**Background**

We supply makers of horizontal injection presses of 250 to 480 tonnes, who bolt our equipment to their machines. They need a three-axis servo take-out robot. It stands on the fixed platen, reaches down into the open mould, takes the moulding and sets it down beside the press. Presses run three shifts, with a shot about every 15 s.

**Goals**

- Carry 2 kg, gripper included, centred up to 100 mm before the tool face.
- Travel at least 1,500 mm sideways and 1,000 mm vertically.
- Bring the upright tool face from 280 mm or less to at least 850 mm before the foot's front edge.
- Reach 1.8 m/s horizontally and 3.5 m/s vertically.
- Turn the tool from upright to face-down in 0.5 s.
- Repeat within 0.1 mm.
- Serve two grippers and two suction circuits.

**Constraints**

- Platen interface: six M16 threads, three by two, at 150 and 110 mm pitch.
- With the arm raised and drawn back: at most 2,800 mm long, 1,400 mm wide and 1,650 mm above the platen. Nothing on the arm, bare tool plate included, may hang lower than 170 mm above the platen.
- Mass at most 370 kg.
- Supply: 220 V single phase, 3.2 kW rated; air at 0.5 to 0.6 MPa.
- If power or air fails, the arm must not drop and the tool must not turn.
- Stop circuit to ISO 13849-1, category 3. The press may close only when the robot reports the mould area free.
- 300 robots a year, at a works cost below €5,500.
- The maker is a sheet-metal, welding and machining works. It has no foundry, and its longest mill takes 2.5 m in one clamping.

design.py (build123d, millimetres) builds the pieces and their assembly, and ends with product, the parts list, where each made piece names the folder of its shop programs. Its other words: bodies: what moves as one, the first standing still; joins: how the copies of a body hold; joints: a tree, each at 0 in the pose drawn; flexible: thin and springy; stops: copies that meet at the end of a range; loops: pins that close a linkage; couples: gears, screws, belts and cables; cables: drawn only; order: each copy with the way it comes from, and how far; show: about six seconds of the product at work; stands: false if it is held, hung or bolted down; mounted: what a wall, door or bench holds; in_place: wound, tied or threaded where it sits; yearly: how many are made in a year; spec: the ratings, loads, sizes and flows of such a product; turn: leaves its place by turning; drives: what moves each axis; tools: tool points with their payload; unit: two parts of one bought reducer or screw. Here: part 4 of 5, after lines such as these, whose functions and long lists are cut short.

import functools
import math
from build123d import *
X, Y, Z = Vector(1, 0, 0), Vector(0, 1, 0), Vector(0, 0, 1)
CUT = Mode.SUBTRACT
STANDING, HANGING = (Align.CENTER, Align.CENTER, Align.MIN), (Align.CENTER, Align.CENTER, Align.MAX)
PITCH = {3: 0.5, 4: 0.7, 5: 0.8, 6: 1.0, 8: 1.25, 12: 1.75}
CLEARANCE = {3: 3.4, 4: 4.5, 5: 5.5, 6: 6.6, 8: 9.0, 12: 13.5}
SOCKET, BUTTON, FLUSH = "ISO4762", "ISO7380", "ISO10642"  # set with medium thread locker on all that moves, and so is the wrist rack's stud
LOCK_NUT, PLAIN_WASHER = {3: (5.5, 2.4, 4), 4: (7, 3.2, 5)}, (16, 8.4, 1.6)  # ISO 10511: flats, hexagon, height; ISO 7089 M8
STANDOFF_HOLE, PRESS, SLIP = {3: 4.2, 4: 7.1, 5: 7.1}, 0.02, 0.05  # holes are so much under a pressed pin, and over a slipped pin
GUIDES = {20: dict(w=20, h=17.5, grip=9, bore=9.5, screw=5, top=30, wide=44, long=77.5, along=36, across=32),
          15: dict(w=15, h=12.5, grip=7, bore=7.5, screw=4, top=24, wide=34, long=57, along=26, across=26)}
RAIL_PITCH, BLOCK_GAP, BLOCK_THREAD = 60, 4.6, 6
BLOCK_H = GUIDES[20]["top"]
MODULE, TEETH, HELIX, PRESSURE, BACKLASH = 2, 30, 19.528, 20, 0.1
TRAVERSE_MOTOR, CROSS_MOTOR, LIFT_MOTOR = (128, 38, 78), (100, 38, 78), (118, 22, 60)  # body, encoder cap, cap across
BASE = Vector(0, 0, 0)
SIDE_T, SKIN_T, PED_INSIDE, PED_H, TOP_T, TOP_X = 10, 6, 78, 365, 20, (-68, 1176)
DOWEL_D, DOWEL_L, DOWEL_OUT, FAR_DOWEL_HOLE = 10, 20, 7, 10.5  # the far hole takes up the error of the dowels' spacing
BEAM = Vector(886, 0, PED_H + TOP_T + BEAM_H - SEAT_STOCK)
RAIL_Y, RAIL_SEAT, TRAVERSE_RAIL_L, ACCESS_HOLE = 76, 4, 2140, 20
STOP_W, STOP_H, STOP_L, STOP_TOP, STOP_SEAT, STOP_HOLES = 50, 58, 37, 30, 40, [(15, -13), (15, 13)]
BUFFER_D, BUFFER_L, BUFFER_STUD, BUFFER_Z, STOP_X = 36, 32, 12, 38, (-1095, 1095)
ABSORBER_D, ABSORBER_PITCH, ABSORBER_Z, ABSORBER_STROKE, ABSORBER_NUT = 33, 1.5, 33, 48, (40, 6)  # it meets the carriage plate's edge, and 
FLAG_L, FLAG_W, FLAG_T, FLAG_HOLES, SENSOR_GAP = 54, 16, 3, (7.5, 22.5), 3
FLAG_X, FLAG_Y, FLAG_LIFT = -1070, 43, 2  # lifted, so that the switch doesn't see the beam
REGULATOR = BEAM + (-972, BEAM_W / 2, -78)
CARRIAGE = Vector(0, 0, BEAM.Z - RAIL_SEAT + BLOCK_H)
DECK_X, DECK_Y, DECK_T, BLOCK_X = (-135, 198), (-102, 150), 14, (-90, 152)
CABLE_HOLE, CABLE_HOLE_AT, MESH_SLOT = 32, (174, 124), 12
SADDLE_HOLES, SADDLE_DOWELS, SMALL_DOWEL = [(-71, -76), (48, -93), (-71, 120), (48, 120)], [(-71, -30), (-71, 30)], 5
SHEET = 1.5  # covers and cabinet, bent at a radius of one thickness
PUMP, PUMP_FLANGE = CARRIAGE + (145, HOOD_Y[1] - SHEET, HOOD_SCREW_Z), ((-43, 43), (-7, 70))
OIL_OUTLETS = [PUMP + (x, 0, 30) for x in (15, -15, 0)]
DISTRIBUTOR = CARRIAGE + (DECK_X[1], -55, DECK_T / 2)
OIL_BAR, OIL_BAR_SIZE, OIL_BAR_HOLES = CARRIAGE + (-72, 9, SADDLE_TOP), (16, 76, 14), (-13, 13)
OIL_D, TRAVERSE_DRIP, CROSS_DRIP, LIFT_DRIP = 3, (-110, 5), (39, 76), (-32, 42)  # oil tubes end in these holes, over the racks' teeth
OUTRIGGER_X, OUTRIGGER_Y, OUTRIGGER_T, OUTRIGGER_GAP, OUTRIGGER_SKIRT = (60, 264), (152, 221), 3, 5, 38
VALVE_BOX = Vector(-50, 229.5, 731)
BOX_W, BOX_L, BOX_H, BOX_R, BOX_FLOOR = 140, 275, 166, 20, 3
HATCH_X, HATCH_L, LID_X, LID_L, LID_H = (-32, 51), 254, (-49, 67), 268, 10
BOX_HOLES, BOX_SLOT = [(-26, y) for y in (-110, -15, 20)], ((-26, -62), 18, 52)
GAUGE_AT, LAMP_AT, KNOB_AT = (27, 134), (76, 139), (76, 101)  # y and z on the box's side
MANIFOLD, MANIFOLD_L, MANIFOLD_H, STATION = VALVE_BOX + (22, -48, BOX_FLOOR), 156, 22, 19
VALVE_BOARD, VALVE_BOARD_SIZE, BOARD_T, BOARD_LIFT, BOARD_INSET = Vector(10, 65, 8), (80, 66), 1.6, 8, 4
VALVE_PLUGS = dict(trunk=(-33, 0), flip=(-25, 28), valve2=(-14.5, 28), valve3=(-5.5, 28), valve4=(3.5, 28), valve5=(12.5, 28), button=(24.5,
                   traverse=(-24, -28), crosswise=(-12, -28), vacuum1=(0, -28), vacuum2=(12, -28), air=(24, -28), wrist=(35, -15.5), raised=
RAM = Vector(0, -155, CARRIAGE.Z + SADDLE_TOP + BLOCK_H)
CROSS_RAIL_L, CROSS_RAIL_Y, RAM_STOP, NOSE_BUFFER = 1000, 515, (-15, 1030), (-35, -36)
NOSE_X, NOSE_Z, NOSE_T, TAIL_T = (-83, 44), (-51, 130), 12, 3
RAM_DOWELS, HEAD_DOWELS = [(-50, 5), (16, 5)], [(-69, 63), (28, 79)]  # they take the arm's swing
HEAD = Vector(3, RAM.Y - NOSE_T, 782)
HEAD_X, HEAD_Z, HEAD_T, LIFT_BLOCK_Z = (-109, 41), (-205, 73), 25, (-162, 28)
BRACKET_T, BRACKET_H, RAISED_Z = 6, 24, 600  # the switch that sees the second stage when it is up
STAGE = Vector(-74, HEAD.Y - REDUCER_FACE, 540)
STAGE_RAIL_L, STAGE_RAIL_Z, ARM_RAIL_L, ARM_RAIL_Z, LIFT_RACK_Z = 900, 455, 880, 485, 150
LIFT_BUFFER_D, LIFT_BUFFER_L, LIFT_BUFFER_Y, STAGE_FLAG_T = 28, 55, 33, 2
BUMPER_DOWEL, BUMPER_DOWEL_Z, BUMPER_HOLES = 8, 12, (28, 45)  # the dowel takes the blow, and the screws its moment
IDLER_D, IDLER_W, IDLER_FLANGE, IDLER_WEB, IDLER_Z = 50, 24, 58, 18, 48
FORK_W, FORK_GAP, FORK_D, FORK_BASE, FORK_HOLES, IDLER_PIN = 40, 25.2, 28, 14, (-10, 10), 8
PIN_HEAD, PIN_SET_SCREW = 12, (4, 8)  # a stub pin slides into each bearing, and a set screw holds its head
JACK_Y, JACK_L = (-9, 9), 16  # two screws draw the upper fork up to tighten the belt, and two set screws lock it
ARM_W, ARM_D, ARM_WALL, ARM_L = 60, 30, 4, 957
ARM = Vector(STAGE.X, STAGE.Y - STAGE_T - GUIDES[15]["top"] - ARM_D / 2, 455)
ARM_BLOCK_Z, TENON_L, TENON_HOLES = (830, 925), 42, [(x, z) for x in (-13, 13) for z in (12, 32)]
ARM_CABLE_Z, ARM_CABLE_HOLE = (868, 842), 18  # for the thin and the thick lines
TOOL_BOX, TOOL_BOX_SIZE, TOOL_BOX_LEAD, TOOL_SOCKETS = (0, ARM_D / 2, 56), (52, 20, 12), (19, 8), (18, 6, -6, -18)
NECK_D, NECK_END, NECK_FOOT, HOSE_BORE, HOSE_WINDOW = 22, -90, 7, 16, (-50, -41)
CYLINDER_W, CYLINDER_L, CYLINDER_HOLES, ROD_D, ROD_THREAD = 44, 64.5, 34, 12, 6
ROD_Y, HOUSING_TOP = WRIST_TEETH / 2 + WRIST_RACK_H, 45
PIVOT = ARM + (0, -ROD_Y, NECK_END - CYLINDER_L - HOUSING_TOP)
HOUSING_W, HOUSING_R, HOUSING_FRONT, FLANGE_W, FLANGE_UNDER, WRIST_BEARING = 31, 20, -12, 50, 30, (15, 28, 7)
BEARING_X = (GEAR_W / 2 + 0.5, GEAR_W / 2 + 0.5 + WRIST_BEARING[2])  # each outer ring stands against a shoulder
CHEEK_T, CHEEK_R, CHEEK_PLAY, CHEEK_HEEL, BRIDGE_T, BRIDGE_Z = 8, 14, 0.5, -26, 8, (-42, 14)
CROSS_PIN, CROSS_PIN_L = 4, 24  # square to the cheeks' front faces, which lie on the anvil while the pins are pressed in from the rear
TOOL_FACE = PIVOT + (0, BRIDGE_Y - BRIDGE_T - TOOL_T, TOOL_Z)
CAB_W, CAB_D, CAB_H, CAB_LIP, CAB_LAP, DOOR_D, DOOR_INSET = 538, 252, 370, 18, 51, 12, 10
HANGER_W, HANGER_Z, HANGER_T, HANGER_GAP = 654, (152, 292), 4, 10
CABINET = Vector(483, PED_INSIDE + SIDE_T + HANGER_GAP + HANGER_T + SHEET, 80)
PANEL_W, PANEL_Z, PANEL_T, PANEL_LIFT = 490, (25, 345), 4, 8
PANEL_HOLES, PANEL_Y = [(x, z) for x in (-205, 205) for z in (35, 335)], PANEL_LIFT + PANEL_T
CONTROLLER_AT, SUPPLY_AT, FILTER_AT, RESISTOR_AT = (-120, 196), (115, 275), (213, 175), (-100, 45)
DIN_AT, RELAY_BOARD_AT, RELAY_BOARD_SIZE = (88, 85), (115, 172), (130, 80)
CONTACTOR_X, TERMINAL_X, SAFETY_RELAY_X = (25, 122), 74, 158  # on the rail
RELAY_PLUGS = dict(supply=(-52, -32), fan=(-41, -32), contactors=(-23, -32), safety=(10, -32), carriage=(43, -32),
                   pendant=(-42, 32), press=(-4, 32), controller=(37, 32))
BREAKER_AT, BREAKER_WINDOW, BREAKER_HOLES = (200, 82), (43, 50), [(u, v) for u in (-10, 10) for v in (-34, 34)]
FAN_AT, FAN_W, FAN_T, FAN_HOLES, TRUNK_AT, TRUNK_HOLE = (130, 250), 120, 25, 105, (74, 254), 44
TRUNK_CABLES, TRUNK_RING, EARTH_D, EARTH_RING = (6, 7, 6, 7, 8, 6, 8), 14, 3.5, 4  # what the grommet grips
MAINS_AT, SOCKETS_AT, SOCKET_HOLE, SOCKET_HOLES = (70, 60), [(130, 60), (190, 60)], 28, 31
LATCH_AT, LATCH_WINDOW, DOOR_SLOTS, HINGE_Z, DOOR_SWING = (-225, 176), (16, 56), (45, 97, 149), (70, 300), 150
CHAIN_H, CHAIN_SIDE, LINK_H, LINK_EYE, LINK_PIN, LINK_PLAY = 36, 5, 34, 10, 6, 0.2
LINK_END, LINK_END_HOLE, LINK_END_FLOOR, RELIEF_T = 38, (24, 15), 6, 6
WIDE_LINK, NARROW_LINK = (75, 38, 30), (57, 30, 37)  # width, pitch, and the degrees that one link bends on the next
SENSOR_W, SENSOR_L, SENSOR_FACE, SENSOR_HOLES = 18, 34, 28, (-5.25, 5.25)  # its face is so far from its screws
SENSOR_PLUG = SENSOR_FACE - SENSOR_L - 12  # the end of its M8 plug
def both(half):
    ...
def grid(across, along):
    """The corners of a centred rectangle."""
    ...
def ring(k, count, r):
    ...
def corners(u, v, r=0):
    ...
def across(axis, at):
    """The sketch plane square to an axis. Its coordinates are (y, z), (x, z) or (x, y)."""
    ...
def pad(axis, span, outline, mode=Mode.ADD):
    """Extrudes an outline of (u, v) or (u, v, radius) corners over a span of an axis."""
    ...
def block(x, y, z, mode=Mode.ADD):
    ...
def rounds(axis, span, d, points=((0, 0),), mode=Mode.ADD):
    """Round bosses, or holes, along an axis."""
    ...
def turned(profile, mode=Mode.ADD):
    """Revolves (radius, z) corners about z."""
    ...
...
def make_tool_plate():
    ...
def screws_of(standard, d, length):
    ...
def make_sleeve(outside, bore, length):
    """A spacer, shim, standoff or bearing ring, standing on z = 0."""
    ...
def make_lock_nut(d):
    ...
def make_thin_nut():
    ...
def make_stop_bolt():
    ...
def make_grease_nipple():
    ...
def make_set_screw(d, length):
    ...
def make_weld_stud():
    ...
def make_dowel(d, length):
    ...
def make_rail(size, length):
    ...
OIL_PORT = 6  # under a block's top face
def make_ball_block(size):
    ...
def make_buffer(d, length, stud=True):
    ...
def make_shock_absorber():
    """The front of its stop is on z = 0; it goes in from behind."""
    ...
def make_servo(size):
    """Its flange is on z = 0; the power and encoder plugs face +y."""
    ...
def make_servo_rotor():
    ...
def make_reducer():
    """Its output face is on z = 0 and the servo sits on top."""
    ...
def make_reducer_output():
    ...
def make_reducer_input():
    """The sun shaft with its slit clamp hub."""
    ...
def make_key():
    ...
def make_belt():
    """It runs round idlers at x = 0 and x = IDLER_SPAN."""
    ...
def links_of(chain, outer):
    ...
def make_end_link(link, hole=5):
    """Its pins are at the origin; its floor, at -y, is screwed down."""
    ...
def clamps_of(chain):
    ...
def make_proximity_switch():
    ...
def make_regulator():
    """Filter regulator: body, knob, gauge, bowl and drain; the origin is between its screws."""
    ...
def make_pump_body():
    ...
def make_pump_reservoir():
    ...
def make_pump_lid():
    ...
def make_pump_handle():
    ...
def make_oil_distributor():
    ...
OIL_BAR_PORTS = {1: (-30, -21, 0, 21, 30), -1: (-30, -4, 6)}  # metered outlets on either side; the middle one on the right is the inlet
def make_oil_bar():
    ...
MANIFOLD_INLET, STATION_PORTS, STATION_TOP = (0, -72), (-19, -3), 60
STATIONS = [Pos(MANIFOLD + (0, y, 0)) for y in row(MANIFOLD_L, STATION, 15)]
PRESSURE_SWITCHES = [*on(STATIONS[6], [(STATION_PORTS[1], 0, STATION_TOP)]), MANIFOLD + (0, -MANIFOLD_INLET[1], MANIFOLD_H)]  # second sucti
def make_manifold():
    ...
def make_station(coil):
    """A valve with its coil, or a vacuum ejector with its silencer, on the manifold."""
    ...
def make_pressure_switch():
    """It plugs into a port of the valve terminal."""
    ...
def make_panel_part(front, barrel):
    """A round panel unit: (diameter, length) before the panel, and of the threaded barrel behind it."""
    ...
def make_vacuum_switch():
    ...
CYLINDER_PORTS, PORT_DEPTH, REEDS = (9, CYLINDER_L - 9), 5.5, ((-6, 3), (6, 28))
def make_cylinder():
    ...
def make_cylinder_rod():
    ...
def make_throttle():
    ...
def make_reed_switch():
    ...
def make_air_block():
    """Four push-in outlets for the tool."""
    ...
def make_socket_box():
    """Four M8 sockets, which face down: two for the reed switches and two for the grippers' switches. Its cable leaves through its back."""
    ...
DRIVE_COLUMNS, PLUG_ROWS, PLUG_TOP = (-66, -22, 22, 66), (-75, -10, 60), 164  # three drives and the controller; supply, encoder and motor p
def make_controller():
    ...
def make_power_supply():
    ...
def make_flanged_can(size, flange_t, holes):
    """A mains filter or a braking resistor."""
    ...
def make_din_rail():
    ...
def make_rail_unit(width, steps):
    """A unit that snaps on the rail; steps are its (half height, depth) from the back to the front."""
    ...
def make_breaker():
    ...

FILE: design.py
def make_fan():
    span = (-SHEET - FAN_T, -SHEET)
    with BuildPart() as fan:
        pad(Z, span, corners(both(FAN_W / 2), both(FAN_W / 2), 6))
        rounds(Z, span, FAN_W - 4, mode=CUT)
        rounds(Z, span, 42)
        with Locations((0, 0, sum(span) / 2)):
            with PolarLocations(39, 7):
                Box(40, 22, 1.5, rotation=(40, 0, 0))
        rounds(Z, span, 4.3, grid(FAN_HOLES, FAN_HOLES), CUT)
    return fan.part

def make_round_socket(pins):
    with BuildPart() as socket:
        pad(Z, (0, 3), corners(both(20), both(20), 3))
        rounds(Z, (-14, 18), SOCKET_HOLE)
        rounds(Z, (6, 18), SOCKET_HOLE - 4, mode=CUT)
        rings = {16: ((5, 3.5), (11, 8)), 24: ((3, 2), (8, 5.5), (13, 9))}[pins]
        rounds(Z, (6, 14), 1.5, [ring(k, count, r) for count, r in rings for k in range(count)])
        with PolarLocations(11.5, pins // 8 - 1, start_angle=90):  # one key or two
            Box(2, 2, 18, align=STANDING)
        rounds(Z, (0, 3), CLEARANCE[3], grid(SOCKET_HOLES, SOCKET_HOLES), CUT)
    return socket.part


def make_gland():
    with BuildPart() as gland:
        turned([(6, -9), (10, -9), (10, 0), (13.5, 0), (13.5, 5), (12, 5), (12, 20), (9, 25), (5, 25), (5, 14), (6, 14)])
    return gland.part


def make_grommet(hole, wall, lip):
    r = hole / 2
    with BuildPart() as grommet:
        turned([(r - lip, 2), (r + lip, 2), (r + lip, 0), (r, 0), (r, -wall), (r + lip, -wall), (r + lip, -wall - 2), (r - lip, -wall - 2)])
    return grommet.part


def make_trunk_grommet():
    """A slit rubber plate that grips each cable."""
    r, span = TRUNK_HOLE / 2, (-SHEET - 4, 4)
    with BuildPart() as grommet:
        turned([(0, span[1]), (r + 3, span[1]), (r + 3, 0), (r, 0), (r, -SHEET), (r + 3, -SHEET), (r + 3, -SHEET - 2), (r, span[0]), (0, span[0])])
        for k, d in enumerate(TRUNK_CABLES):
            rounds(Z, span, d, [ring(k, len(TRUNK_CABLES), TRUNK_RING)], CUT)
        rounds(Z, span, EARTH_D, [ring(k, 3, EARTH_RING) for k in range(3)], CUT)
    return grommet.part


def make_box_grommet():
    """It lines the slot in the valve box's floor."""
    _, width, length = BOX_SLOT
    with BuildPart() as grommet:
        for grow, span, mode in ((4, (-1.5, 0), Mode.ADD), (0, (0, BOX_FLOOR), Mode.ADD), (4, (BOX_FLOOR, BOX_FLOOR + 1.5), Mode.ADD), (-2, both(2 * BOX_FLOOR), CUT)):
            with BuildSketch(Plane.XY.offset(span[0])):
                SlotOverall(length + grow, width + grow, rotation=90)
            extrude(amount=span[1] - span[0], mode=mode)
    return grommet.part


def make_earth_lug():
    with BuildPart() as lug:
        rounds(Z, (0, 1), 9)
        block(both(2.5), (3, 16), (0, 1))
        rounds(Y, (10, 20), 5, [(0, 2.6)])
        rounds(Z, (0, 1), 4.3, mode=CUT)
    return lug.part


def make_door_latch():
    """A flush latch that clips into the door; only its key turns it."""
    half_w, half_h = (size / 2 - 0.1 for size in LATCH_WINDOW)
    with BuildPart() as latch:
        pad(Z, (0, 3), corners(both(10), both(32), 2))
        pad(Z, (-DOOR_D - SHEET - 3, 0), corners(both(half_w), both(half_h), 1))
        pad(Y, both(8), [(-half_w, -SHEET), (-half_w - 0.6, -SHEET), (-half_w + 0.2, -7), (half_w - 0.2, -7), (half_w + 0.6, -SHEET), (half_w, -SHEET)])
        block(both(5), (-24, -10), (1, 3), CUT)
        rounds(Z, (3, 4), 13)
        block(both(0.75), both(4), (0, 4), CUT)  # keyway
    return latch.part


def make_latch_tongue():
    with BuildPart() as tongue:
        pad(Z, (-DOOR_D - SHEET - 5.5, -DOOR_D - SHEET - 3), corners((-7, 38), both(7.5), 3))
        block((30, 37), both(6), (-DOOR_D - SHEET - 3, -DOOR_D - SHEET))
    return tongue.part


def make_hinge_half(upper):
    """Weld-on hinge 10 x 50: the pin is in the lower half."""
    with BuildPart() as half:
        rounds(Z, (0, 25) if upper else (-25, 0), 10)
        rounds(Z, (0, 18 if upper else 17), 6.1 if upper else 6, mode=CUT if upper else Mode.ADD)
    return half.part


# =====================================================================================================================
# Words for the product's lists
# =====================================================================================================================

WHITE, BLACK, CHAMPAGNE = "#f4f4f2 paint", "#1b1b1d paint", "#eee6d4 aluminium"
CHAIN_BLACK, OILED = "#2c2c2e plastic", "#232326 steel"
STEEL, SHEET_STEEL, PLATE, EXTRUSION, SHEET_ALLOY = "mild steel S235", "steel DC01", "aluminium 6061-T6", "aluminium 6063-T6", "aluminium 5052-H32"


def named(*names):
    """Copies: a name alone is the first, and a name followed by numbers is those."""
    out = []
    for name in names:
        if isinstance(name, str):
            piece, *numbers = name.split("-") if name[-1].isdigit() and "-" in name else (name, "1")
            out += ["-".join([piece, *numbers[:-1], number]) for number in numbers[-1].split(",")]
        else:
            out += name.names if isinstance(name, Screws) else named(*name)
    return out


def every(piece, count):
    return [f"{piece}-{k + 1}" for k in range(count)]


def made(material, finish, *names):
    return {name: {"folder": name.lower().replace(" ", "_"), "material": material, "finish": finish} for name in names}


def bought(what, material, finish, grams, *threads):
    return {"bought": what, "material": material, "finish": finish, "grams": grams, **({"threads": sum(threads, [])} if threads else {})}


def threads(d, axis, span, points=((0, 0),), male=False, pitch=None):
    ends = lambda u, v: [list(across(axis, at).from_local_coords((u, v))) for at in span]
    return [{"male": male, "d": d, "pitch": pitch or PITCH[d], "from": ends(*point)[0], "to": ends(*point)[1]} for point in points]


def guide(size, length, rail_name, block_name):
    what, top = f"profile rail and carriage {size}, standard, {length} long", GUIDES[size]["top"]
    per_mm, slider = {20: (2.21, 300), 15: (1.45, 180)}[size]
    return {rail_name: bought(what, "bearing steel", "#cdb48c steel", round(per_mm * length)),
            block_name: bought(what, "bearing steel", "blackened steel", slider, threads(GUIDES[size]["screw"], Z, (top, top - BLOCK_THREAD), block_holes(size)))}


def servo(axis, what, grams):
    return {f"{axis} servo": bought(what, PLATE, BLACK, grams), f"{axis} rotor": bought(what, "steel C45", "steel", 850)}


def joined(how, first, *others):
    return [[copy, *named(first), how] for copy in named(*others)]


def paired(how, firsts, seconds):
    return [[a, b, how] for a, b in zip(named(firsts), named(seconds))]


def put(way, travel, *steps):
    """A step for each copy, or for each list of copies that go in together."""
    return [{"put": [step] if step[0] == "@" else named(step), "from": list(way), "travel": travel} for step in steps]


def led(step, *moves):
    return [{"put": [step] if step[0] == "@" else named(step), "path": [list(move) for move in moves]}]


def screwed(*patterns, spare=12):
    return [{"put": screws.names, "from": list(screws.way), "travel": screws.length + spare} for screws in patterns]


def group(name, *steps):
    return [{"group": name, "steps": sum(steps, [])}]


def fit_drive(k, name):
    """The reducer on its plate, then pinion and servo."""
    drive, n = DRIVES[k], k + 1
    return (put(drive.axis, 60, [f"Reducer case-{n}", f"Reducer input-{n}", f"Reducer output-{n}"]) + screwed(drive.reducer_screws)
            + put(Plane(drive.pinion).x_dir, 12, f"Key-{n}") + put(-drive.axis, 35, f"Pinion-{n}", f"Pinion washer-{n}") + screwed(drive.pinion_screw)
            + put(drive.axis, 45, [f"{name} servo", f"{name} rotor"]) + screwed(drive.motor_screws) + screwed(drive.hub_screw, spare=40))


def into_mesh(name, drive):
    return led(name, drive.away * OUT_OF_MESH, drive.axis * 160)


def joint(name, kind, parent, child, at, axis, limits=None, **more):
    return {"name": name, "type": kind, "on": parent, "moves": child, "at": list(at), "axis": list(axis), **({"range": list(limits)} if limits else {}), **more}


OUT_OF_MESH = 2 * MODULE + 0.5
AXES = ("traverse", "crosswise", "vertical")
DRIVE_BODIES = ("carriage", "carriage", "ram")


def chain_copies(chain, body=None):
    """Its links, or those of them that move with one body."""
    return [f"{chain.name.title()} {('outer', 'inner')[k % 2]} link-{k // 2 + 1}" for k in range(chain.count) if body in (None, chain.body(k))]


def chain_joints(chain):
    drawn = lambda k: chain.bends(0).get(k, 0)
    return [joint(chain.body(k), "hinge", chain.body(k - 1), chain.body(k), chain.links[k].position, -Plane(chain.loop).z_dir,
                  (round(-drawn(k) - 0.3, 1), round(chain.bend - drawn(k) + 0.3, 1)), limp=True) for k in chain.hinges[:-1]]


def chain_loop(chain):
    last = chain.hinges[-1]
    return {"between": [chain.body(last - 1), chain.body(last)], "at": list((chain.loop * Pos(chain.pins(0)[last])).position), "axis": list(Plane(chain.loop).z_dir)}


def cycle(*legs):
    travels = lambda at: (at["traverse"], at["crosswise"], 2 * at["vertical"])
    show, goal, last = [], dict.fromkeys((*AXES, "wrist"), 0), {}
    for change, seconds in legs:
        start, goal = goal, goal | change
        steps = math.ceil(max(2 * abs(b - a) / chain.pitch for chain, a, b in zip(CHAINS, travels(start), travels(goal))))
        clock = lambda k: seconds * math.acos(1 - 2 * k / steps) / math.pi
        for k in range(1, steps + 1):
            pose = {axis: round(start[axis] + (goal[axis] - start[axis]) * k / steps, 1) for axis in start}
            pose |= {chain.body(n): round(chain.bends(travel).get(n, 0) - chain.bends(0).get(n, 0), 3)
                     for chain, travel in zip(CHAINS, travels(pose)) for n in chain.hinges[:-1]}
            show.append({"move": {name: value for name, value in pose.items() if last.get(name) != value}, "seconds": round(clock(k) - clock(k - 1), 4), "steady": True})
            last = pose
    return show


# =====================================================================================================================
# Cables and tubes
# =====================================================================================================================

POWER, SIGNAL, AIR, OIL, EARTH = "#26262a rubber", "#4a4c50 rubber", "#dde2e6 plastic", "#e8e2c8 plastic", "#7fb52a plastic"
BEND = 3.2  # bend radius, in diameters


def cable(d, finish, *legs):
    """A leg is a body and the corners passed on it, which are rounded, or a drag chain with the lane and layer in it."""
    through = []
    for carrier, *rest in legs:
        if isinstance(carrier, Chain):
            (lane, layer, way), links = rest, sorted({0, *carrier.hinges[::2], carrier.hinges[-1], carrier.count - 1} - {carrier.count})
            carrier.cables.append((layer, lane, d))
            places = [(carrier.body(k), Plane(carrier.links[k] * Pos(carrier.pitch / 2, layer, lane))) for k in links[::way]]
            through += [(body, place.origin, place.x_dir * way) for body, place in places]
            continue
        points = [Vector(point) for point in rest]
        ways = [(b - a).normalized() for a, b in zip(points, points[1:])]
        through.append((carrier, points[0], ways[0]))
        for corner, before, after in zip(points[1:], ways, ways[1:]):
            back = BEND * d * math.tan(math.radians(before.get_angle(after)) / 2)
            through += [(carrier, corner - before * back, before), (carrier, corner + after * back, after)] if back > 0.1 else []
        through.append((carrier, points[-1], ways[-1]))
    return {"d": d, "finish": finish, "through": [[body, [round(v, 2) for v in point], [round(v, 3) for v in way]] for body, point, way in through]}


def mouth(chain, head, lane, layer=0):
    """The point at which a cable leaves an end link."""
    return (chain.loop * Pos(-chain.runs[not head] - LINK_END, (chain.radius + layer) * (1 if head else -1), lane)).position


def plug(column, row):
    return on(on_panel(CONTROLLER_AT), [(DRIVE_COLUMNS[column], PLUG_ROWS[row], PLUG_TOP)])[0]


def relay_pad(name):
    return on(RELAY_BOARD, [(*RELAY_PLUGS[name], BOARD_T)])[0]


def valve_pad(name):
    return VALVE_BOX + VALVE_BOARD + (*VALVE_PLUGS[name], BOARD_T)


def sensor_plug(k):
    return on(SENSORS[k], [(SENSOR_PLUG, 0, SENSOR_W / 2)])[0]


def at_height(point, z):
    return Vector(point.X, point.Y, z)


def at_depth(point, y):
    return Vector(point.X, y, point.Z)


def trunk(k, column, row, lane, *onward):
    """From a plug of the controller through the grommet and the traverse chain, and on along the carriage."""
    start, level, foot = plug(column, row), 305 + 10 * column, mouth(TRAVERSE_CHAIN, False, lane)
    grommet = on_end(1, TRUNK_AT).position + (0, *ring(k, len(TRUNK_CABLES), TRUNK_RING))
    return [("base", start, at_depth(start, level), (560, level, start.Z), grommet - X * 60, grommet + X * 50, foot - X * 50, foot),
            (TRAVERSE_CHAIN, lane, 0, -1), ("carriage", mouth(TRAVERSE_CHAIN, True, lane), *onward)]


def earth_terminal(k):
    """The corners by which one of six earth wires leaves the terminal row."""
    start = Vector(540 + 7 * k, 135, 189)
    return start, start + Z * 13, start + (0, 42, 13)


def earth_out(k):
    grommet = on_end(1, TRUNK_AT).position + (0, *ring(k, 3, EARTH_RING))
    return *earth_terminal(k), grommet - X * 70, grommet + X * 25


def earth_line(k, lane, onward, *legs):
    """Through the traverse chain to a moving body's lug."""
    foot = mouth(TRAVERSE_CHAIN, False, lane, 8)
    return cable(EARTH_D, EARTH, ("base", *earth_out(k), foot - X * 50, foot), (TRAVERSE_CHAIN, lane, 8, -1),
                 ("carriage", mouth(TRAVERSE_CHAIN, True, lane, 8), *onward), *legs)


def lug_end(k):
    return on(EARTH_LUGS[k], [(0, 45, 2.6), (0, 20, 2.6)])


def under_hood(lane, u, v, z):
    """Up through the carriage's cable hole."""
    hole = CARRIAGE + CABLE_HOLE_AT + (u, v)
    return mouth(TRAVERSE_CHAIN, True, lane) - X * 13, at_height(hole, 477), at_height(hole, z)


def up_post(lane, along, z, aside=0):
    """Under the carriage to the post, and up into the valve box."""
    start, slot = mouth(TRAVERSE_CHAIN, True, lane), VALVE_BOX + BOX_SLOT[0] + (aside, along)
    return (20, start.Y, start.Z), at_height(slot, start.Z), at_height(slot, z)


def over_ram(lane, layer, *onward):
    return [(CROSS_CHAIN, lane, layer, 1), ("ram", mouth(CROSS_CHAIN, False, lane, layer), *onward)]


def into_cross_chain(lane, layer=0):
    return mouth(CROSS_CHAIN, True, lane, layer) - Y * 30, mouth(CROSS_CHAIN, True, lane, layer)


def servo_line(k, finish, column, row, lane, u, v, z, *onward):
    return cable(TRUNK_CABLES[k], finish, *trunk(k, column, row, lane, *under_hood(lane, u, v, z), *onward))


def lift_line(k, finish, row, lane, along, cross_lane, *onward):
    riser = up_post(lane, along, mouth(CROSS_CHAIN, True, 0).Z)
    return cable(TRUNK_CABLES[k], finish, *trunk(k, 2, row, lane, *riser, riser[-1] + Y * 45, *into_cross_chain(cross_lane)),
                 *over_ram(cross_lane, 0, mouth(CROSS_CHAIN, False, cross_lane) - Y * 34, *onward))


def arm_line(k, d, finish, lead, place, *onward):
    """One of four thin or three thick lines from the valve box, where it passes the corners of its lead, through both small chains,
    in at a grommet, where it has its place, and down the second stage."""
    thick, (u, v) = d > 4, place
    cross_lane, layer, lane, turn = (6.6 * k, -4, 18.5 - 6.5 * k, -92 - 6.5 * k) if thick else (4.7 * k - 0.5, 4, -3 - 5 * k, -109 - 4.5 * k)
    low, head, foot = mouth(CROSS_CHAIN, False, cross_lane, layer), mouth(LIFT_CHAIN, True, lane), mouth(LIFT_CHAIN, False, lane)
    inside = ARM + (u + (0 if thick else 12), v, ARM_CABLE_Z[thick] + u)
    return cable(d, finish, ("carriage", *lead, at_height(Vector(lead[-1]), mouth(CROSS_CHAIN, True, 0, layer).Z), *into_cross_chain(cross_lane, layer)),
                 *over_ram(cross_lane, layer, at_depth(low, turn), (head.X, turn, low.Z), at_height(head, low.Z), head), (LIFT_CHAIN, lane, 0, 1),
                 ("second stage", foot, (foot.X, inside.Y, inside.Z), inside, *(ARM + point for point in onward)))


def arm_tube(k, d, lead, place, leaves, *onward):
    """An air tube that goes on through the cuff, and leaves the neck's bore at that height."""
    return arm_line(k, d, AIR, lead, place, (*place, 2 * TENON_L), (*place, leaves), *onward)


def oil_port(block, end):
    """The last two corners of a tube that ends in a ball block's end cap."""
    return on(block, [(end * (GUIDES[20]["long"] / 2 + out), 0, BLOCK_H - OIL_PORT) for out in (16, 0)])


def oil_bar(side, k):
    """The first two corners of a tube on one of the oil bar's ports."""
    return [OIL_BAR + (side * (OIL_BAR_SIZE[0] / 2 + out), OIL_BAR_PORTS[side][k], OIL_BAR_SIZE[2] / 2) for out in (4, 14)]


def head_oil(k):
    """From an outlet of the head's distributor."""
    return on(HEAD_DISTRIBUTOR, [(7.5, 13 * k, out) for out in (30, 42)])


def oil_tube(body, *corners):
    return cable(OIL_D, OIL, (body, *corners))


def port(station, k):
    return on(STATIONS[station], [(STATION_PORTS[k], 0, STATION_TOP)])[0]


def to_board(d, pad, z, *corners):
    return cable(d, SIGNAL, ("carriage", *corners, at_height(pad, z), pad))


def in_cabinet(d, finish, *corners):
    return cable(d, finish, ("base", *corners))


def from_relay_board(name, level, *onward):
    return in_cabinet(4, SIGNAL, relay_pad(name), at_depth(relay_pad(name), level), *onward)


CABLES = [
    servo_line(0, SIGNAL, 0, 1, 28, 5, -5, 612, (179, 55, 612), (52, 55, 612), (52, 17.5, 660), (52, 17.5, 775), (75, 17.5, 775)),  # traverse encoder
    servo_line(1, POWER, 0, 2, 20.5, -5, -5, 600, (169, 45, 600), (86, 45, 600), (86, 19, 660), (86, 19, 731)),  # traverse motor
    servo_line(2, SIGNAL, 1, 1, 13, 5, 5, 605, (179, 175, 605), (104, 175, 605), (104, 175, 760), (104, 160, 846), (81, 160, 846)),  # crosswise encoder
    servo_line(3, POWER, 1, 2, 5.5, -5, 5, 590, (169, 175, 590), (70, 175, 590), (70, 175, 700), (70, 162, 760), (70, 162, 802)),  # crosswise motor
    lift_line(4, POWER, 2, -11.5, -1.5, -19, (-46, -72, 782), (-44, 17, 782)),  # vertical motor and brake
    lift_line(5, SIGNAL, 1, -19.5, 8.5, -11.5, (-66, -72, 782), (-66, 61, 782), (-45, 61, 782)),  # vertical encoder
    cable(TRUNK_CABLES[6], SIGNAL, *trunk(6, 3, 1, -27, *up_post(-27, 18.5, 800), (-76, 255, 800), at_height(valve_pad("trunk"), 800), valve_pad("trunk"))),
    cable(8, AIR, ("base", REGULATOR + (36, 21, -28), (-20, 121, 377), (40, 96, 378), (860, 96, 378), (905, 181, 334), mouth(TRAVERSE_CHAIN, False, -3)),
          (TRAVERSE_CHAIN, -3, 0, -1), ("carriage", mouth(TRAVERSE_CHAIN, True, -3), *up_post(-3, -11.5, 835),
                                        at_height(MANIFOLD + MANIFOLD_INLET, 835), MANIFOLD + (*MANIFOLD_INLET, 34))),
    *(arm_tube(k, 4, lead, (side * 5.3, 1.9), -38, (side * 7.2, 13, -46), (side * 11, 17, -54), (side * 11, 17, -63))  # grippers, the second by way of the throttle
      for k, (side, lead) in enumerate(((-1, [port(1, 0)]), (1, [(8, 302, 832), (8, 225, 832), (-20, 185, 868)])))),
    *(arm_tube(k, 6, [port(5 + k, 0)], (side * 3.1, -3.2), -37, (side * 3.8, 17, -54), (side * 3.8, 17, -63)) for k, side in enumerate((-1, 1))),  # suction
    *(arm_tube(2 + k, 4, [port(0, k)], (u, 5.2), -42, (u, 31, -43), (x, 31, top), (x, 31, NECK_END - z), (-18, 31, NECK_END - z))  # to the wrist's cylinder
      for k, (u, x, top, z) in enumerate(zip((-2.1, 2.1), (-34, -39), (-66, -58), CYLINDER_PORTS))),
    arm_line(2, 6, SIGNAL, [valve_pad("wrist")], (0, 3.2), (-TOOL_BOX_LEAD[0], -7.5, 200), (-TOOL_BOX_LEAD[0], -7.5, TOOL_BOX[2]),
             (-TOOL_BOX_LEAD[0], ARM_D / 2 - 2, TOOL_BOX[2])),  # to the socket box
    *(cable(3, SIGNAL, ("second stage", *(ARM + point for point in ((-x, 21.5, 36), (-x, 21.5, 24), (-x, 27, 8), (-x, 27, -36), (-34, y + 6, -70), (-34, y, NECK_END - z - 6),
                                                                      (-CYLINDER_W / 2, y, NECK_END - z - 6))))) for x, (y, z) in zip(TOOL_SOCKETS, REEDS)),  # reed switches
    cable(3.5, SIGNAL, ("carriage", valve_pad("raised"), at_height(valve_pad("raised"), 790), (-25.5, 285, 815.5), *into_cross_chain(-6, -7)[1:]),
          *over_ram(-6, -7, (-25.5, -84, 713.5), (-112, -140, 690), (-121, -140, RAISED_Z), sensor_plug(2))),  # arm raised
    to_board(3.5, valve_pad("traverse"), 812, sensor_plug(0), at_height(sensor_plug(0), 561), (-89, -15, 561), (-89, 125, 561), (-78, 148.5, 600), (-78, 148.5, 812)),
    to_board(3.5, valve_pad("crosswise"), 816, sensor_plug(1), at_height(sensor_plug(1), 512), (-89, -127, 512), (-89, -127, 566), (-89, 125, 566), (-74, 148.5, 606),
             (-74, 148.5, 816)),
    to_board(3.5, valve_pad("zone"), 806, sensor_plug(3), at_height(sensor_plug(3), 555), (-125, 10, 571), (-89, 10, 571), (-89, 120, 571), (-71.5, 180.5, 640),
             (-71.5, 180.5, 806), (-60, 275, 806)),
    to_board(3, valve_pad("vacuum1"), 872, (-8, 262, 872)),
    to_board(2.4, valve_pad("vacuum2"), 834, PRESSURE_SWITCHES[0] + Z * 24, at_height(PRESSURE_SWITCHES[0], 834)),
    to_board(2.4, valve_pad("air"), 794, PRESSURE_SWITCHES[1] + Z * 24, at_height(PRESSURE_SWITCHES[1], 794)),
    to_board(4, valve_pad("button"), 790, (-25, 305.5, 870), (-52, 305.5, 870), (-52, 312, 790)),
    *(to_board(2.4, valve_pad(name), 800, *on(STATIONS[k], [(23, 0, 56), (23, 0, 66)]), (2.5 * k - 19, 255, 800))
      for k, name in enumerate(("flip", "valve2", "valve3", "valve4", "valve5"))),
    cable(4, AIR, ("carriage", port(5, 1), at_height(port(5, 1), 860), (-26, 251, 860), (-8, 251, 860))),  # to the vacuum switch
    cable(4, AIR, ("carriage", port(2, 0), at_height(port(2, 0), 845), (-40, 305.5, 832), (-2, 305.5, 832))),  # to the gripper throttle
    cable(4, OIL, ("carriage", OIL_OUTLETS[0], OIL_OUTLETS[0] - Y * 22, (190, 150, 552), (186, 0, 552), (180, -42, 542), (201, -42, 542))),  # to the distributor
    oil_tube("carriage", (201, -55, 542), (166, -55, 542), (174, 113, 546), (174, 113, 497), (174, 98, 497)),  # the two right traverse blocks

    oil_tube("carriage", (205.5, -68, 546), (205.5, -68, 556), (205.5, -91, 556), (205.5, -91, 499), (190.75, -91, 499)),
    oil_tube("carriage", OIL_OUTLETS[2], OIL_OUTLETS[2] - Y * 18, (160, 166, 575), (160, 55, 655), (39, 55, 655), (*CROSS_DRIP, 655), (*CROSS_DRIP, 624)),  # crosswise rack
    cable(4, OIL, ("carriage", OIL_OUTLETS[1], OIL_OUTLETS[1] - Y * 20, (48, 168.5, 560), (48, 9, 554), oil_bar(1, 2)[0])),  # to the oil bar
    *(oil_tube("carriage", oil_bar(1, k)[0], at_depth(oil_port(CROSS_BLOCKS[n], end)[0], oil_bar(1, k)[0].Y), oil_port(CROSS_BLOCKS[n], end)[1])
      for k, n, end in ((0, 0, 1), (1, 2, 1), (3, 3, -1), (4, 1, -1))),  # crosswise blocks
    *(oil_tube("carriage", oil_bar(-1, k)[0], at_depth(Vector(-135, 0, 554), oil_bar(-1, k)[0].Y), at_height(oil_port(TRAVERSE_BLOCKS[n], -1)[0], 548),
               *oil_port(TRAVERSE_BLOCKS[n], -1)) for k, n in ((0, 0), (2, 2))),  # the two left traverse blocks
    oil_tube("carriage", oil_bar(-1, 1)[0], (*TRAVERSE_DRIP, 554), CARRIAGE + TRAVERSE_DRIP),  # traverse rack
    cable(OIL_D, OIL, ("carriage", OIL_BAR + (0, OIL_BAR_SIZE[1] / 2, 7), (-72, 135, 554), (-81, 171, 620), (-81, 171, 840), (-40, 240, 840), *into_cross_chain(19.5)),
          *over_ram(19.5, 0, (0, -135, 706.5), (-60, -150, 725), (-95, -160.5, 725), (-95, -160.5, 697))),  # on to the head's distributor
    *(oil_tube("ram", *head_oil(k), at_depth(head_oil(k)[1], -192), at_height(oil_port(block, end)[1], head_oil(k)[1].Z), oil_port(block, end)[1])
      for k, block, end in zip((0, -1), STAGE_BLOCKS, (1, -1))),  # stage blocks
    oil_tube("ram", *head_oil(1), (-142, -132, 665), (-100, -132, 675), (-95, -142, 824), *(HEAD + (LIFT_DRIP[0], y, LIFT_DRIP[1]) for y in (22, -HEAD_T))),  # vertical rack
    in_cabinet(10, POWER, (189, 173.5, 140), (250, 173.5, 140), (310, 160, 98), (550, 140, 98), (550, 140, 141)),  # mains cord, 3 x 2.5 mm2
    in_cabinet(6, POWER, (570, 135, 141), (570, 135, 110), (660, 303.5, 98), (715, 303.5, 98), (715, 303.5, 121)),  # terminals to breaker
    in_cabinet(6, POWER, (715, 303.5, 203), (715, 303.5, 228), (706, 215, 310), (706, 140, 310), (706, 140, 288)),  # breaker to filter
    in_cabinet(6, POWER, (686, 145, 222), (686, 145, 104), (605, 150, 104), (605, 150, 127)),  # filter to the first contactor
    in_cabinet(6, POWER, (605, 158, 203), (605, 158, 232), (508, 158, 232), (508, 158, 203)),  # and on to the second
    in_cabinet(6, POWER, (508, 150, 127), (508, 150, 105), (478, 310, 105), (478, 310, 201), at_depth(plug(0, 0), 310), plug(0, 0)),  # contactor to drives
    in_cabinet(4, POWER, (712, 140, 222), (712, 140, 203), (712, 178, 203), (690, 165, 300), (669, 160, 380), (669, 131.5, 380)),  # filter to 24 V unit
    in_cabinet(4, POWER, (451, 126, 125), (472, 126, 125), (472, 322, 135), (385, 322, 135), at_depth(plug(1, 0), 322), plug(1, 0)),  # braking resistor
    in_cabinet(EARTH_D, EARTH, *earth_terminal(5), (612, 180, 222), (668, 180, 222), (698, 160, 190), *lug_end(0)),  # panel
    in_cabinet(EARTH_D, EARTH, *earth_terminal(3), (570, 222, 150), (620, 199.5, 85.1), *lug_end(4)),  # cabinet
    cable(EARTH_D, EARTH, ("base", *earth_terminal(4), (660, 300, 390), (722, 330, 390), (722, 330, 350)), ("door", (715, 360, 230), *lug_end(5))),
    in_cabinet(EARTH_D, EARTH, *earth_out(2), (777, 102.6, 410), *lug_end(3)),  # beam
    earth_line(0, 9, (mouth(TRAVERSE_CHAIN, True, 9, 8) - X * 10, *under_hood(9, 0, 0, 556)[1:], *lug_end(1))),
    earth_line(1, -15, (*up_post(-15, 3.5, 816, 5), (-71, 216, 816), *into_cross_chain(-6, 6)),
               *over_ram(-6, 6, mouth(CROSS_CHAIN, False, -6, 6) - Y * 24, (-50, -100, 716), (-50, -164.4, 740), *lug_end(2))),
    from_relay_board("supply", 156, (669, 156, 330), (669, 131.5, 330)),
    from_relay_board("contactors", 176, (615, 176, 248), (620, 150, 245), (620, 150, 203)),
    in_cabinet(3, SIGNAL, (592, 148, 203), (592, 148, 214), (520, 148, 214), (520, 148, 203)),  # the second contactor's coil and mirror contact
    from_relay_board("safety", 195, (641, 195, 232), (641, 195, 210)),
    from_relay_board("carriage", 330, at_depth(plug(3, 1), 330) + Z * 9, plug(3, 1) + Z * 9),  # it joins the valve board's cable
    from_relay_board("fan", 200, (500, 215, 425), (228, 233.5, 425), (228, 233.5, 390)),
    from_relay_board("controller", 345, at_depth(plug(3, 0), 345), plug(3, 0)),
    from_relay_board("press", 233.5, (540, 233.5, 140), (228, 233.5, 140)),
    from_relay_board("pendant", 262, (540, 293.5, 140), (228, 293.5, 140)),
]

if __name__ == "__main__":
    pinion, washer, key = make_pinion(), make_pinion_washer(), make_key()
    reducer, output, sun, rotor = make_reducer(), make_reducer_output(), make_reducer_input(), make_servo_rotor()
    stop, cap, flag, buffer = make_end_stop(), make_end_cap(), make_sensor_flag(), make_buffer(BUFFER_D, BUFFER_L)
    fork, idler, clamp, cheek, switch = make_idler_fork(), make_idler(), make_belt_clamp(), make_wrist_cheek(), make_proximity_switch()
    traverse_rail, cross_rail = make_rail(20, TRAVERSE_RAIL_L), make_rail(20, CROSS_RAIL_L)
    wide_end, narrow_end, upright = make_end_link(WIDE_LINK), make_end_link(NARROW_LINK), Location((0, 0, CHAIN_H / 2), (90, 0, 0))
    idler_bearings = [place * Pos(0, 0, z) for place in IDLERS for z in (-IDLER_W / 2, IDLER_W / 2 - 7)]
    wrist_shaft = facing(PIVOT, X, Z)
    wrist_bearings = [wrist_shaft * Pos(0, 0, z) for z in (-BEARING_X[1], BEARING_X[0])]
    behind = lambda place: place * Pos(0, 0, -SHEET) * Rot(180, 0, 0)
    under = lambda screws, depth: [place * Pos(0, 0, -depth) for place in screws.places()]
    nuts_on = lambda screws, grip: [place * Rot(180, 0, 0) * make_lock_nut(screws.d) for place in under(screws, grip)]
    assembly = Compound(children=[
        Pos(BASE) * make_foot_plate(),  # Foot plate-1
        Pos(BASE) * make_front_side(),  # Front side-1
        Pos(BASE) * make_rear_side(),  # Rear side-1
        Pos(BASE) * make_belly_plate(),  # Belly plate-1
        Pos(BASE) * make_back_plate(),  # Back plate-1
        Pos(BASE) * make_pedestal_web(),  # Pedestal web-1
        Pos(BASE) * make_pedestal_rib(),  # Pedestal rib-1
        Pos(BASE) * make_top_plate(),  # Top plate-1
        *[Pos(x, y, PED_H + TOP_T + DOWEL_OUT - DOWEL_L) * make_dowel(DOWEL_D, DOWEL_L) for x, y in DOWELS],  # Beam dowel
        Pos(BEAM) * make_traverse_beam(),  # Traverse beam-1
        *[place * traverse_rail for place in TRAVERSE_RAILS],  # Traverse rail
        *[place * make_ball_block(20) for place in TRAVERSE_BLOCKS],  # Traverse block
        TRAVERSE_RACK * make_rack_riser(),  # Rack riser-1
        TRAVERSE_RACK * make_traverse_rack(),  # Traverse rack-1
        *[place * make_absorber_stop() for place in BEAM_STOPS],  # Absorber stop
        *[place * make_shock_absorber() for place in ABSORBERS],  # Shock absorber
        *[place * Pos(0, 0, z) * make_sleeve(ABSORBER_NUT[0], ABSORBER_D, ABSORBER_NUT[1]) for place in ABSORBERS for z in (-STOP_L - ABSORBER_NUT[1], 0)],  # Absorber nut
        RAM_END_STOP * stop,  # End stop-1
        *[place * buffer for place in BUFFERS],  # Buffer
        *[place * cap for place in CAPS],  # End cap
        *[place * flag for place in FLAGS],  # Sensor flag
        ZONE_STRIP * make_zone_strip(),  # Zone strip-1
        *[place * make_sleeve(8, 4.3, FLAG_LIFT) for screws in (BEAM_FLAG_SCREWS, ZONE_SCREWS) for place in under(screws, FLAG_T + FLAG_LIFT)],  # Flag spacer
        *[SENSORS[k] * switch for k in (0, 1, 3)],  # Proximity switch
        SENSORS[2] * switch,  # Arm proximity switch-1
        Pos(BEAM) * make_chain_tray(),  # Chain tray-1
        Pos(REGULATOR) * make_regulator(),  # Filter regulator-1
        Pos(CABINET) * make_cabinet_shell(),  # Cabinet shell-1
        Pos(CABINET) * make_breaker_end(),  # Breaker end-1
        Pos(CABINET) * make_fan_end(),  # Fan end-1
        Pos(CABINET) * make_cabinet_hanger(),  # Cabinet hanger-1
        Pos(CABINET) * make_cabinet_door(),  # Cabinet door-1
        Pos(CABINET) * make_mounting_panel(),  # Mounting panel-1
        *[place * make_hinge_half(False) for place in HINGES],  # Hinge pin half
        *[place * make_hinge_half(True) for place in HINGES],  # Hinge socket half
        LATCH * make_door_latch(),  # Door latch-1
        LATCH * make_latch_tongue(),  # Latch tongue-1
        *[place * make_sleeve(16, 8.4, HANGER_GAP) for place in under(HANGER_SCREWS, HANGER_T + HANGER_GAP)],  # Hanger spacer
        *[place * make_sleeve(STANDOFF_HOLE[5], 5, PANEL_LIFT) for place in under(PANEL_SCREWS, PANEL_Y)],  # Panel standoff
        *[place * make_sleeve(STANDOFF_HOLE[3], 3, BOARD_LIFT) for screws in (RELAY_BOARD_SCREWS, VALVE_BOARD_SCREWS) for place in under(screws, BOARD_T + BOARD_LIFT)],  # Board standoff
        RELAY_BOARD * make_relay_board(),  # Relay board-1
        on_panel(CONTROLLER_AT) * make_controller(),  # Drive controller-1
        on_panel(SUPPLY_AT) * make_power_supply(),  # Power supply-1
        FILTER * make_flanged_can((66, 50, 40), 1, FILTER_HOLES),  # Mains filter-1
        on_panel(RESISTOR_AT) * make_flanged_can((136, 36, 20), 2, RESISTOR_HOLES),  # Braking resistor-1
        on_panel(DIN_AT) * make_din_rail(),  # Mounting rail-1
        *[on_panel((x, DIN_AT[1])) * make_rail_unit(45, [(38, 50), (22, 86)]) for x in CONTACTOR_X],  # Contactor
        on_panel((SAFETY_RELAY_X, DIN_AT[1])) * make_rail_unit(22.5, [(45, 85), (30, 110)]),  # Safety relay-1
        on_panel((TERMINAL_X, DIN_AT[1])) * make_rail_unit(48, [(24, 30), (12, 44)]),  # Terminal row-1
        *[place * make_earth_lug() for place in EARTH_LUGS],  # Earth lug
        *[place * make_weld_stud() for place in EARTH_STUDS],  # Earth stud
        *nuts_on(SOCKET_SCREWS, 3 + SHEET),  # Lock nut M3
        *[*nuts_on(FAN_SCREWS, SHEET + FAN_T), *(place * Pos(0, 0, 2) * make_lock_nut(4) for place in EARTH_STUDS)],  # Lock nut M4
        on_end(1, BREAKER_AT) * make_breaker(),  # Main breaker-1
        on_end(1, TRUNK_AT) * make_trunk_grommet(),  # Grommet-1
        on_end(-1, FAN_AT) * make_fan(),  # Cabinet fan-1
        on_end(-1, SOCKETS_AT[0]) * make_round_socket(24),  # Press socket-1
        on_end(-1, SOCKETS_AT[1]) * make_round_socket(16),  # Round socket-1
        on_end(-1, MAINS_AT) * make_gland(),  # Cable gland-1
        behind(on_end(-1, MAINS_AT)) * make_sleeve(27, 20, 5),  # Gland nut-1
        Pos(CARRIAGE) * make_carriage_plate(),  # Carriage plate-1
        Pos(CARRIAGE) * make_drive_plate(),  # Drive plate-1
        Pos(CARRIAGE) * make_saddle(),  # Saddle-1
        *[Pos(CARRIAGE + (x, y, DECK_T - DOWEL_L / 2)) * make_dowel(SMALL_DOWEL, DOWEL_L) for x, y in SADDLE_DOWELS],  # Saddle dowel
        Pos(CARRIAGE) * make_reducer_stand(),  # Reducer stand-1
        Pos(CARRIAGE) * make_reducer_plate(),  # Reducer plate-1
        *[place * make_sleeve(*PLAIN_WASHER) for screws in (DRIVE_PLATE_SCREWS, STAND_SCREWS) for place in under(screws, PLAIN_WASHER[2])],  # Washer M8
        Pos(CARRIAGE) * make_carriage_hood(),  # Carriage hood-1
        Pos(CARRIAGE) * make_chain_outrigger(),  # Chain outrigger-1
        *[place * make_sleeve(10, 5.3, OUTRIGGER_GAP) for place in under(OUTRIGGER_SCREWS, OUTRIGGER_T + OUTRIGGER_GAP)],  # Outrigger spacer
        Pos(CARRIAGE) * make_valve_post(),  # Valve post-1
        TRAVERSE.motor * make_servo(TRAVERSE_MOTOR),  # Traverse servo-1
        CROSS.motor * make_servo(CROSS_MOTOR),  # Crosswise servo-1
        LIFT.motor * make_servo(LIFT_MOTOR),  # Vertical servo-1
        TRAVERSE.motor * rotor,  # Traverse rotor-1
        CROSS.motor * rotor,  # Crosswise rotor-1
        LIFT.motor * rotor,  # Vertical rotor-1
        *[drive.reducer * reducer for drive in DRIVES],  # Reducer case
        *[drive.reducer * sun for drive in DRIVES],  # Reducer input
        *[drive.shaft * output for drive in DRIVES],  # Reducer output
        *[drive.pinion * key for drive in DRIVES],  # Key
        *[drive.pinion * pinion for drive in DRIVES],  # Pinion
        *[drive.pinion * washer for drive in DRIVES],  # Pinion washer
        Pos(PUMP) * make_pump_body(),  # Oil pump body-1
        Pos(PUMP) * make_pump_reservoir(),  # Oil pump reservoir-1
        Pos(PUMP) * make_pump_lid(),  # Oil pump lid-1
        Pos(PUMP) * make_pump_handle(),  # Oil pump handle-1
        *[place * make_oil_distributor() for place in (Pos(DISTRIBUTOR), HEAD_DISTRIBUTOR)],  # Oil distributor
        Pos(OIL_BAR) * make_oil_bar(),  # Oil bar-1
        Pos(VALVE_BOX) * make_valve_box_tray(),  # Valve box tray-1
        Pos(VALVE_BOX) * make_valve_box_shell(),  # Valve box shell-1
        Pos(VALVE_BOX) * make_valve_box_lid(),  # Valve box lid-1
        Pos(VALVE_BOX + BOX_SLOT[0]) * make_box_grommet(),  # Box grommet-1
        *[place * make_sleeve(STANDOFF_HOLE[4], 4, LID_H) for place in under(LID_SCREWS, LID_H + SHEET)],  # Lid standoff
        Pos(VALVE_BOX + VALVE_BOARD) * make_valve_board(),  # Valve board-1
        Pos(MANIFOLD) * make_manifold(),  # Valve manifold-1
        STATIONS[0] * make_station(True),  # Flip valve-1
        *[place * make_station(True) for place in STATIONS[1:5]],  # Solenoid valve
        *[Pos(at) * make_pressure_switch() for at in PRESSURE_SWITCHES],  # Pressure switch
        *[place * make_station(False) for place in STATIONS[5:]],  # Vacuum ejector
        on_box(GAUGE_AT) * make_vacuum_switch(),  # Vacuum switch-1
        on_box(LAMP_AT) * make_panel_part((29.5, 14), (22, 45)),  # Amber button-1
        behind(on_box(LAMP_AT)) * make_sleeve(28, 22, 5),  # Button nut-1
        on_box(KNOB_AT) * make_panel_part((9, 7), (7, 22)),  # Gripper throttle-1
        behind(on_box(KNOB_AT)) * make_sleeve(11, 7, 3),  # Throttle nut-1
        Pos(RAM) * make_ram(),  # Ram-1
        *[place * cross_rail for place in CROSS_RAILS],  # Crosswise rail
        *[place * make_ball_block(20) for place in CROSS_BLOCKS],  # Crosswise block
        CROSS_RACK * make_crosswise_rack(),  # Crosswise rack-1
        Pos(RAM) * make_nose_plate(),  # Nose plate-1
        *[facing(RAM + (x, y - DOWEL_L / 2, z), Y, X) * make_dowel(SMALL_DOWEL, DOWEL_L) for y, at in ((0, RAM_DOWELS), (-NOSE_T, HEAD_DOWELS)) for x, z in at],  # Nose dowel
        Pos(RAM) * make_tail_plate(),  # Tail plate-1
        Pos(RAM) * make_ram_gutter(),  # Ram gutter-1
        Pos(HEAD) * make_head_plate(),  # Head plate-1
        Pos(HEAD) * make_head_cowl(),  # Head cowl-1
        Pos(HEAD) * make_switch_bracket(),  # Switch bracket-1
        Pos(HEAD) * make_head_chain_plate(),  # Head chain plate-1
        Pos(ANCHOR) * make_belt_anchor(),  # Belt anchor-1
        *[place * clamp for place in CLAMPS],  # Belt clamp
        Pos(STAGE) * make_first_stage(),  # First stage-1
        STAGE_RAIL * make_rail(20, STAGE_RAIL_L),  # Stage rail-1
        *[place * make_ball_block(20) for place in STAGE_BLOCKS],  # Stage block
        ARM_RAIL * make_rail(15, ARM_RAIL_L),  # Arm rail-1
        *[place * make_ball_block(15) for place in ARM_BLOCKS],  # Arm block
        LIFT_RACK * make_vertical_rack(),  # Vertical rack-1
        Pos(STAGE) * make_stage_foot(),  # Stage foot-1
        *[place * make_buffer_bracket() for place in BUMPERS],  # Buffer bracket
        *[place * facing((0, -DOWEL_L / 2, BUMPER_DOWEL_Z), Y, X) * make_dowel(BUMPER_DOWEL, DOWEL_L) for place in BUMPERS],  # Bracket dowel
        *[place * Pos(0, LIFT_BUFFER_Y) * make_buffer(LIFT_BUFFER_D, LIFT_BUFFER_L, False) for place in BUMPERS],  # Arm buffer
        Pos(STAGE) * make_stage_cap(),  # Stage cap-1
        *[place * fork for place in FORKS],  # Idler fork
        *[Pos(STAGE.X + x, STAGE.Y + y, FORKS[1].position.Z + JACK_L) * make_set_screw(6, JACK_L) for x, y in JACKS],  # Jack screw
        *[place * idler for place in IDLERS],  # Idler
        *[place * make_sleeve(12.5, IDLER_PIN, 7) for place in idler_bearings],  # Idler bearing inner
        *[place * make_sleeve(22, 12.9, 7) for place in idler_bearings],  # Idler bearing outer
        *[place * Rot(turn, 0, 0) * Pos(0, 0, -IDLER_W / 2) * make_idler_pin() for place in IDLERS for turn in (0, 180)],  # Idler pin
        *[place * facing((x, FORK_D / 2, IDLER_Z), Y, X) * make_set_screw(*PIN_SET_SCREW) for place in FORKS for x in PIN_SCREW_X],  # Pin set screw
        IDLERS[0] * make_belt(),  # Doubling belt-1
        Pos(STAGE) * make_arm_cover(),  # Arm cover-1
        Pos(ARM) * make_second_stage(),  # Second stage-1
        Pos(ARM) * make_belt_link(),  # Belt link-1
        *[facing(ARM + (-ARM_W / 2, 0, z), -X, Y) * make_grommet(ARM_CABLE_HOLE, ARM_WALL, 1) for z in ARM_CABLE_Z],  # Arm grommet
        Pos(ARM) * make_stage_flag(),  # Stage flag-1
        SOCKET_BOX * make_socket_box(),  # Socket box-1
        NUT_STRIP * make_nut_strip(),  # Nut strip-1
        Pos(ARM) * make_chain_wing(),  # Chain wing-1
        Pos(ARM) * make_arm_cuff(),  # Arm cuff-1
        Pos(ARM) * make_wrist_neck(),  # Wrist neck-1
        AIR_BLOCK * make_air_block(),  # Tool air block-1
        CYLINDER * make_cylinder(),  # Wrist cylinder-1
        CYLINDER * make_cylinder_rod(),  # Cylinder rod-1
        *[CYLINDER * facing((0, -CYLINDER_W / 2, z), -Y, -X) * make_throttle() for z in CYLINDER_PORTS],  # Throttle elbow
        *[CYLINDER * Rot(0, 0, 180) * Pos(CYLINDER_W / 2, y, z) * make_reed_switch() for y, z in REEDS],  # Reed switch
        Pos(PIVOT) * make_wrist_housing(),  # Wrist housing-1
        Pos(PIVOT) * make_wrist_cover(),  # Wrist cover-1
        Pos(PIVOT + (0, ROD_Y, 0)) * make_rack_bush(),  # Rack bush-1
        NIPPLE * make_grease_nipple(),  # Grease nipple-1
        *[place * make_stop_bolt() for place in STOP_BOLTS],  # Stop bolt

        *[place * make_thin_nut() for place in STOP_NUTS],  # Stop nut
        Pos(PIVOT + (0, ROD_Y, WRIST_RACK_Z)) * make_wrist_rack(),  # Wrist rack-1
        wrist_shaft * make_wrist_shaft(),  # Wrist shaft-1
        *[place * make_sleeve(19.2, WRIST_BEARING[0], WRIST_BEARING[2]) for place in wrist_bearings],  # Wrist bearing inner
        *[place * make_sleeve(WRIST_BEARING[1], 19.6, WRIST_BEARING[2]) for place in wrist_bearings],  # Wrist bearing outer
        *[place * cheek for place in CHEEKS],  # Wrist cheek
        *[place * facing((CHEEK_T / 2, -CROSS_PIN_L / 2, 0), Y, X) * make_dowel(CROSS_PIN, CROSS_PIN_L) for place in CHEEKS],  # Cross pin
        Pos(PIVOT) * make_wrist_bridge(),  # Wrist bridge-1
        Pos(TOOL_FACE) * make_tool_plate(),  # Tool plate-1
        *links_of(TRAVERSE_CHAIN, True),  # Traverse outer link
        *links_of(TRAVERSE_CHAIN, False),  # Traverse inner link
        TRAVERSE_CHAIN.head * upright * wide_end,  # Traverse chain head-1
        TRAVERSE_CHAIN.foot * upright * wide_end,  # Traverse chain foot-1
        *links_of(CROSS_CHAIN, True),  # Crosswise outer link
        *links_of(CROSS_CHAIN, False),  # Crosswise inner link
        CROSS_CHAIN.head * upright * narrow_end,  # Crosswise chain head-1
        CROSS_CHAIN.foot * upright * make_end_link(NARROW_LINK, CLEARANCE[5]),  # Crosswise chain foot-1
        *links_of(LIFT_CHAIN, True),  # Vertical outer link
        *links_of(LIFT_CHAIN, False),  # Vertical inner link
        LIFT_CHAIN.head * upright * narrow_end,  # Vertical chain head-1
        LIFT_CHAIN.foot * upright * narrow_end,  # Vertical chain foot-1
        *clamps_of(TRAVERSE_CHAIN),  # Traverse cable clamp
        *clamps_of(CROSS_CHAIN),  # Crosswise cable clamp
        *clamps_of(LIFT_CHAIN),  # Vertical cable clamp
        *screws_of(SOCKET, 3, 25),  # Cap screw M3x25
        *screws_of(SOCKET, 4, 8),  # Cap screw M4x8
        *screws_of(SOCKET, 4, 16),  # Cap screw M4x16
        *screws_of(SOCKET, 4, 20),  # Cap screw M4x20
        *screws_of(SOCKET, 5, 12),  # Cap screw M5x12
        *screws_of(SOCKET, 5, 16),  # Cap screw M5x16
        *screws_of(SOCKET, 5, 20),  # Cap screw M5x20
        *screws_of(SOCKET, 5, 30),  # Cap screw M5x30
        *screws_of(SOCKET, 5, 50),  # Cap screw M5x50
        *screws_of(SOCKET, 5, 80),  # Cap screw M5x80
        *screws_of(SOCKET, 6, 16),  # Cap screw M6x16
        *screws_of(SOCKET, 6, 20),  # Cap screw M6x20
        *screws_of(SOCKET, 6, 25),  # Cap screw M6x25
        *screws_of(SOCKET, 8, 16),  # Cap screw M8x16
        *screws_of(SOCKET, 8, 25),  # Cap screw M8x25
        *screws_of(SOCKET, 8, 50),  # Cap screw M8x50
        *screws_of(SOCKET, 8, 70),  # Cap screw M8x70
        *screws_of(SOCKET, 8, 110),  # Cap screw M8x110
        *screws_of(SOCKET, 12, 25),  # Cap screw M12x25
        *screws_of(BUTTON, 3, 6),  # Button screw M3x6
        *screws_of(BUTTON, 3, 10),  # Button screw M3x10
        *screws_of(BUTTON, 4, 6),  # Button screw M4x6
        *screws_of(BUTTON, 4, 8),  # Button screw M4x8
        *screws_of(BUTTON, 4, 10),  # Button screw M4x10
        *screws_of(BUTTON, 4, 12),  # Button screw M4x12
        *screws_of(BUTTON, 4, 35),  # Button screw M4x35
        *screws_of(BUTTON, 5, 8),  # Button screw M5x8
        *screws_of(BUTTON, 5, 10),  # Button screw M5x10
        *screws_of(BUTTON, 5, 12),  # Button screw M5x12
        *screws_of(BUTTON, 5, 16),  # Button screw M5x16
        *screws_of(BUTTON, 6, 12),  # Button screw M6x12
        *screws_of(FLUSH, 4, 10),  # Countersunk screw M4x10
        *screws_of(FLUSH, 4, 12),  # Countersunk screw M4x12
        *screws_of(FLUSH, 4, 16),  # Countersunk screw M4x16
        *screws_of(FLUSH, 6, 16),  # Countersunk screw M6x16
        *screws_of(FLUSH, 6, 20),  # Countersunk screw M6x20
    ])

REDUCER = "planetary reducer 80, 5:1, 50 N m, shaft 20 x 36 with key"
PUMP_UNIT = "hand oil pump 0.35 l, 8 ml a stroke, two line outlets and a metered one"
VALVE_UNIT = "valve terminal 24 V: non-return inlet, one closed-centre 5/3 and four 5/2 solenoid valves 1 W, two vacuum ejectors, two pressure switches"
CYLINDER_UNIT, LATCH_UNIT, HINGE_UNIT = "short-stroke air cylinder 32 x 30, inside thread M6, magnetic piston", "flush quarter-turn key latch with detent", "weld-on bullet hinge 10 x 50"
CHAIN_UNITS = [(f"drag chain {size}, end links with brass inserts and cable clamps", link, end) for size, link, end in (  # grams of a link and of an end
    ("25 x 65, R 75, 1.5 m", 26, 38), ("25 x 47, R 48, 1.35 m", 18, 31), ("25 x 47, R 48, 0.75 m", 18, 31))]
END_LINK_THREADS = threads(5, Y, (-CHAIN_H / 2, LINK_END_FLOOR - CHAIN_H / 2), [(LINK_END_HOLE[0], z) for z in both(LINK_END_HOLE[1])])

product = {
    "name": "Three-axis servo take-out robot with telescopic arm",
    "yearly": 300,
    "stands": False,
    "mounted": ["Foot plate-1"],
    "pieces": {
        **made(STEEL, WHITE, "Foot plate", "Front side", "Rear side", "Belly plate", "Back plate", "Pedestal web", "Pedestal rib", "Top plate",
               "Cabinet hanger", "Valve post", "Chain outrigger", "Tail plate", "Head chain plate"),
        **made("structural steel S355", WHITE, "Traverse beam"),
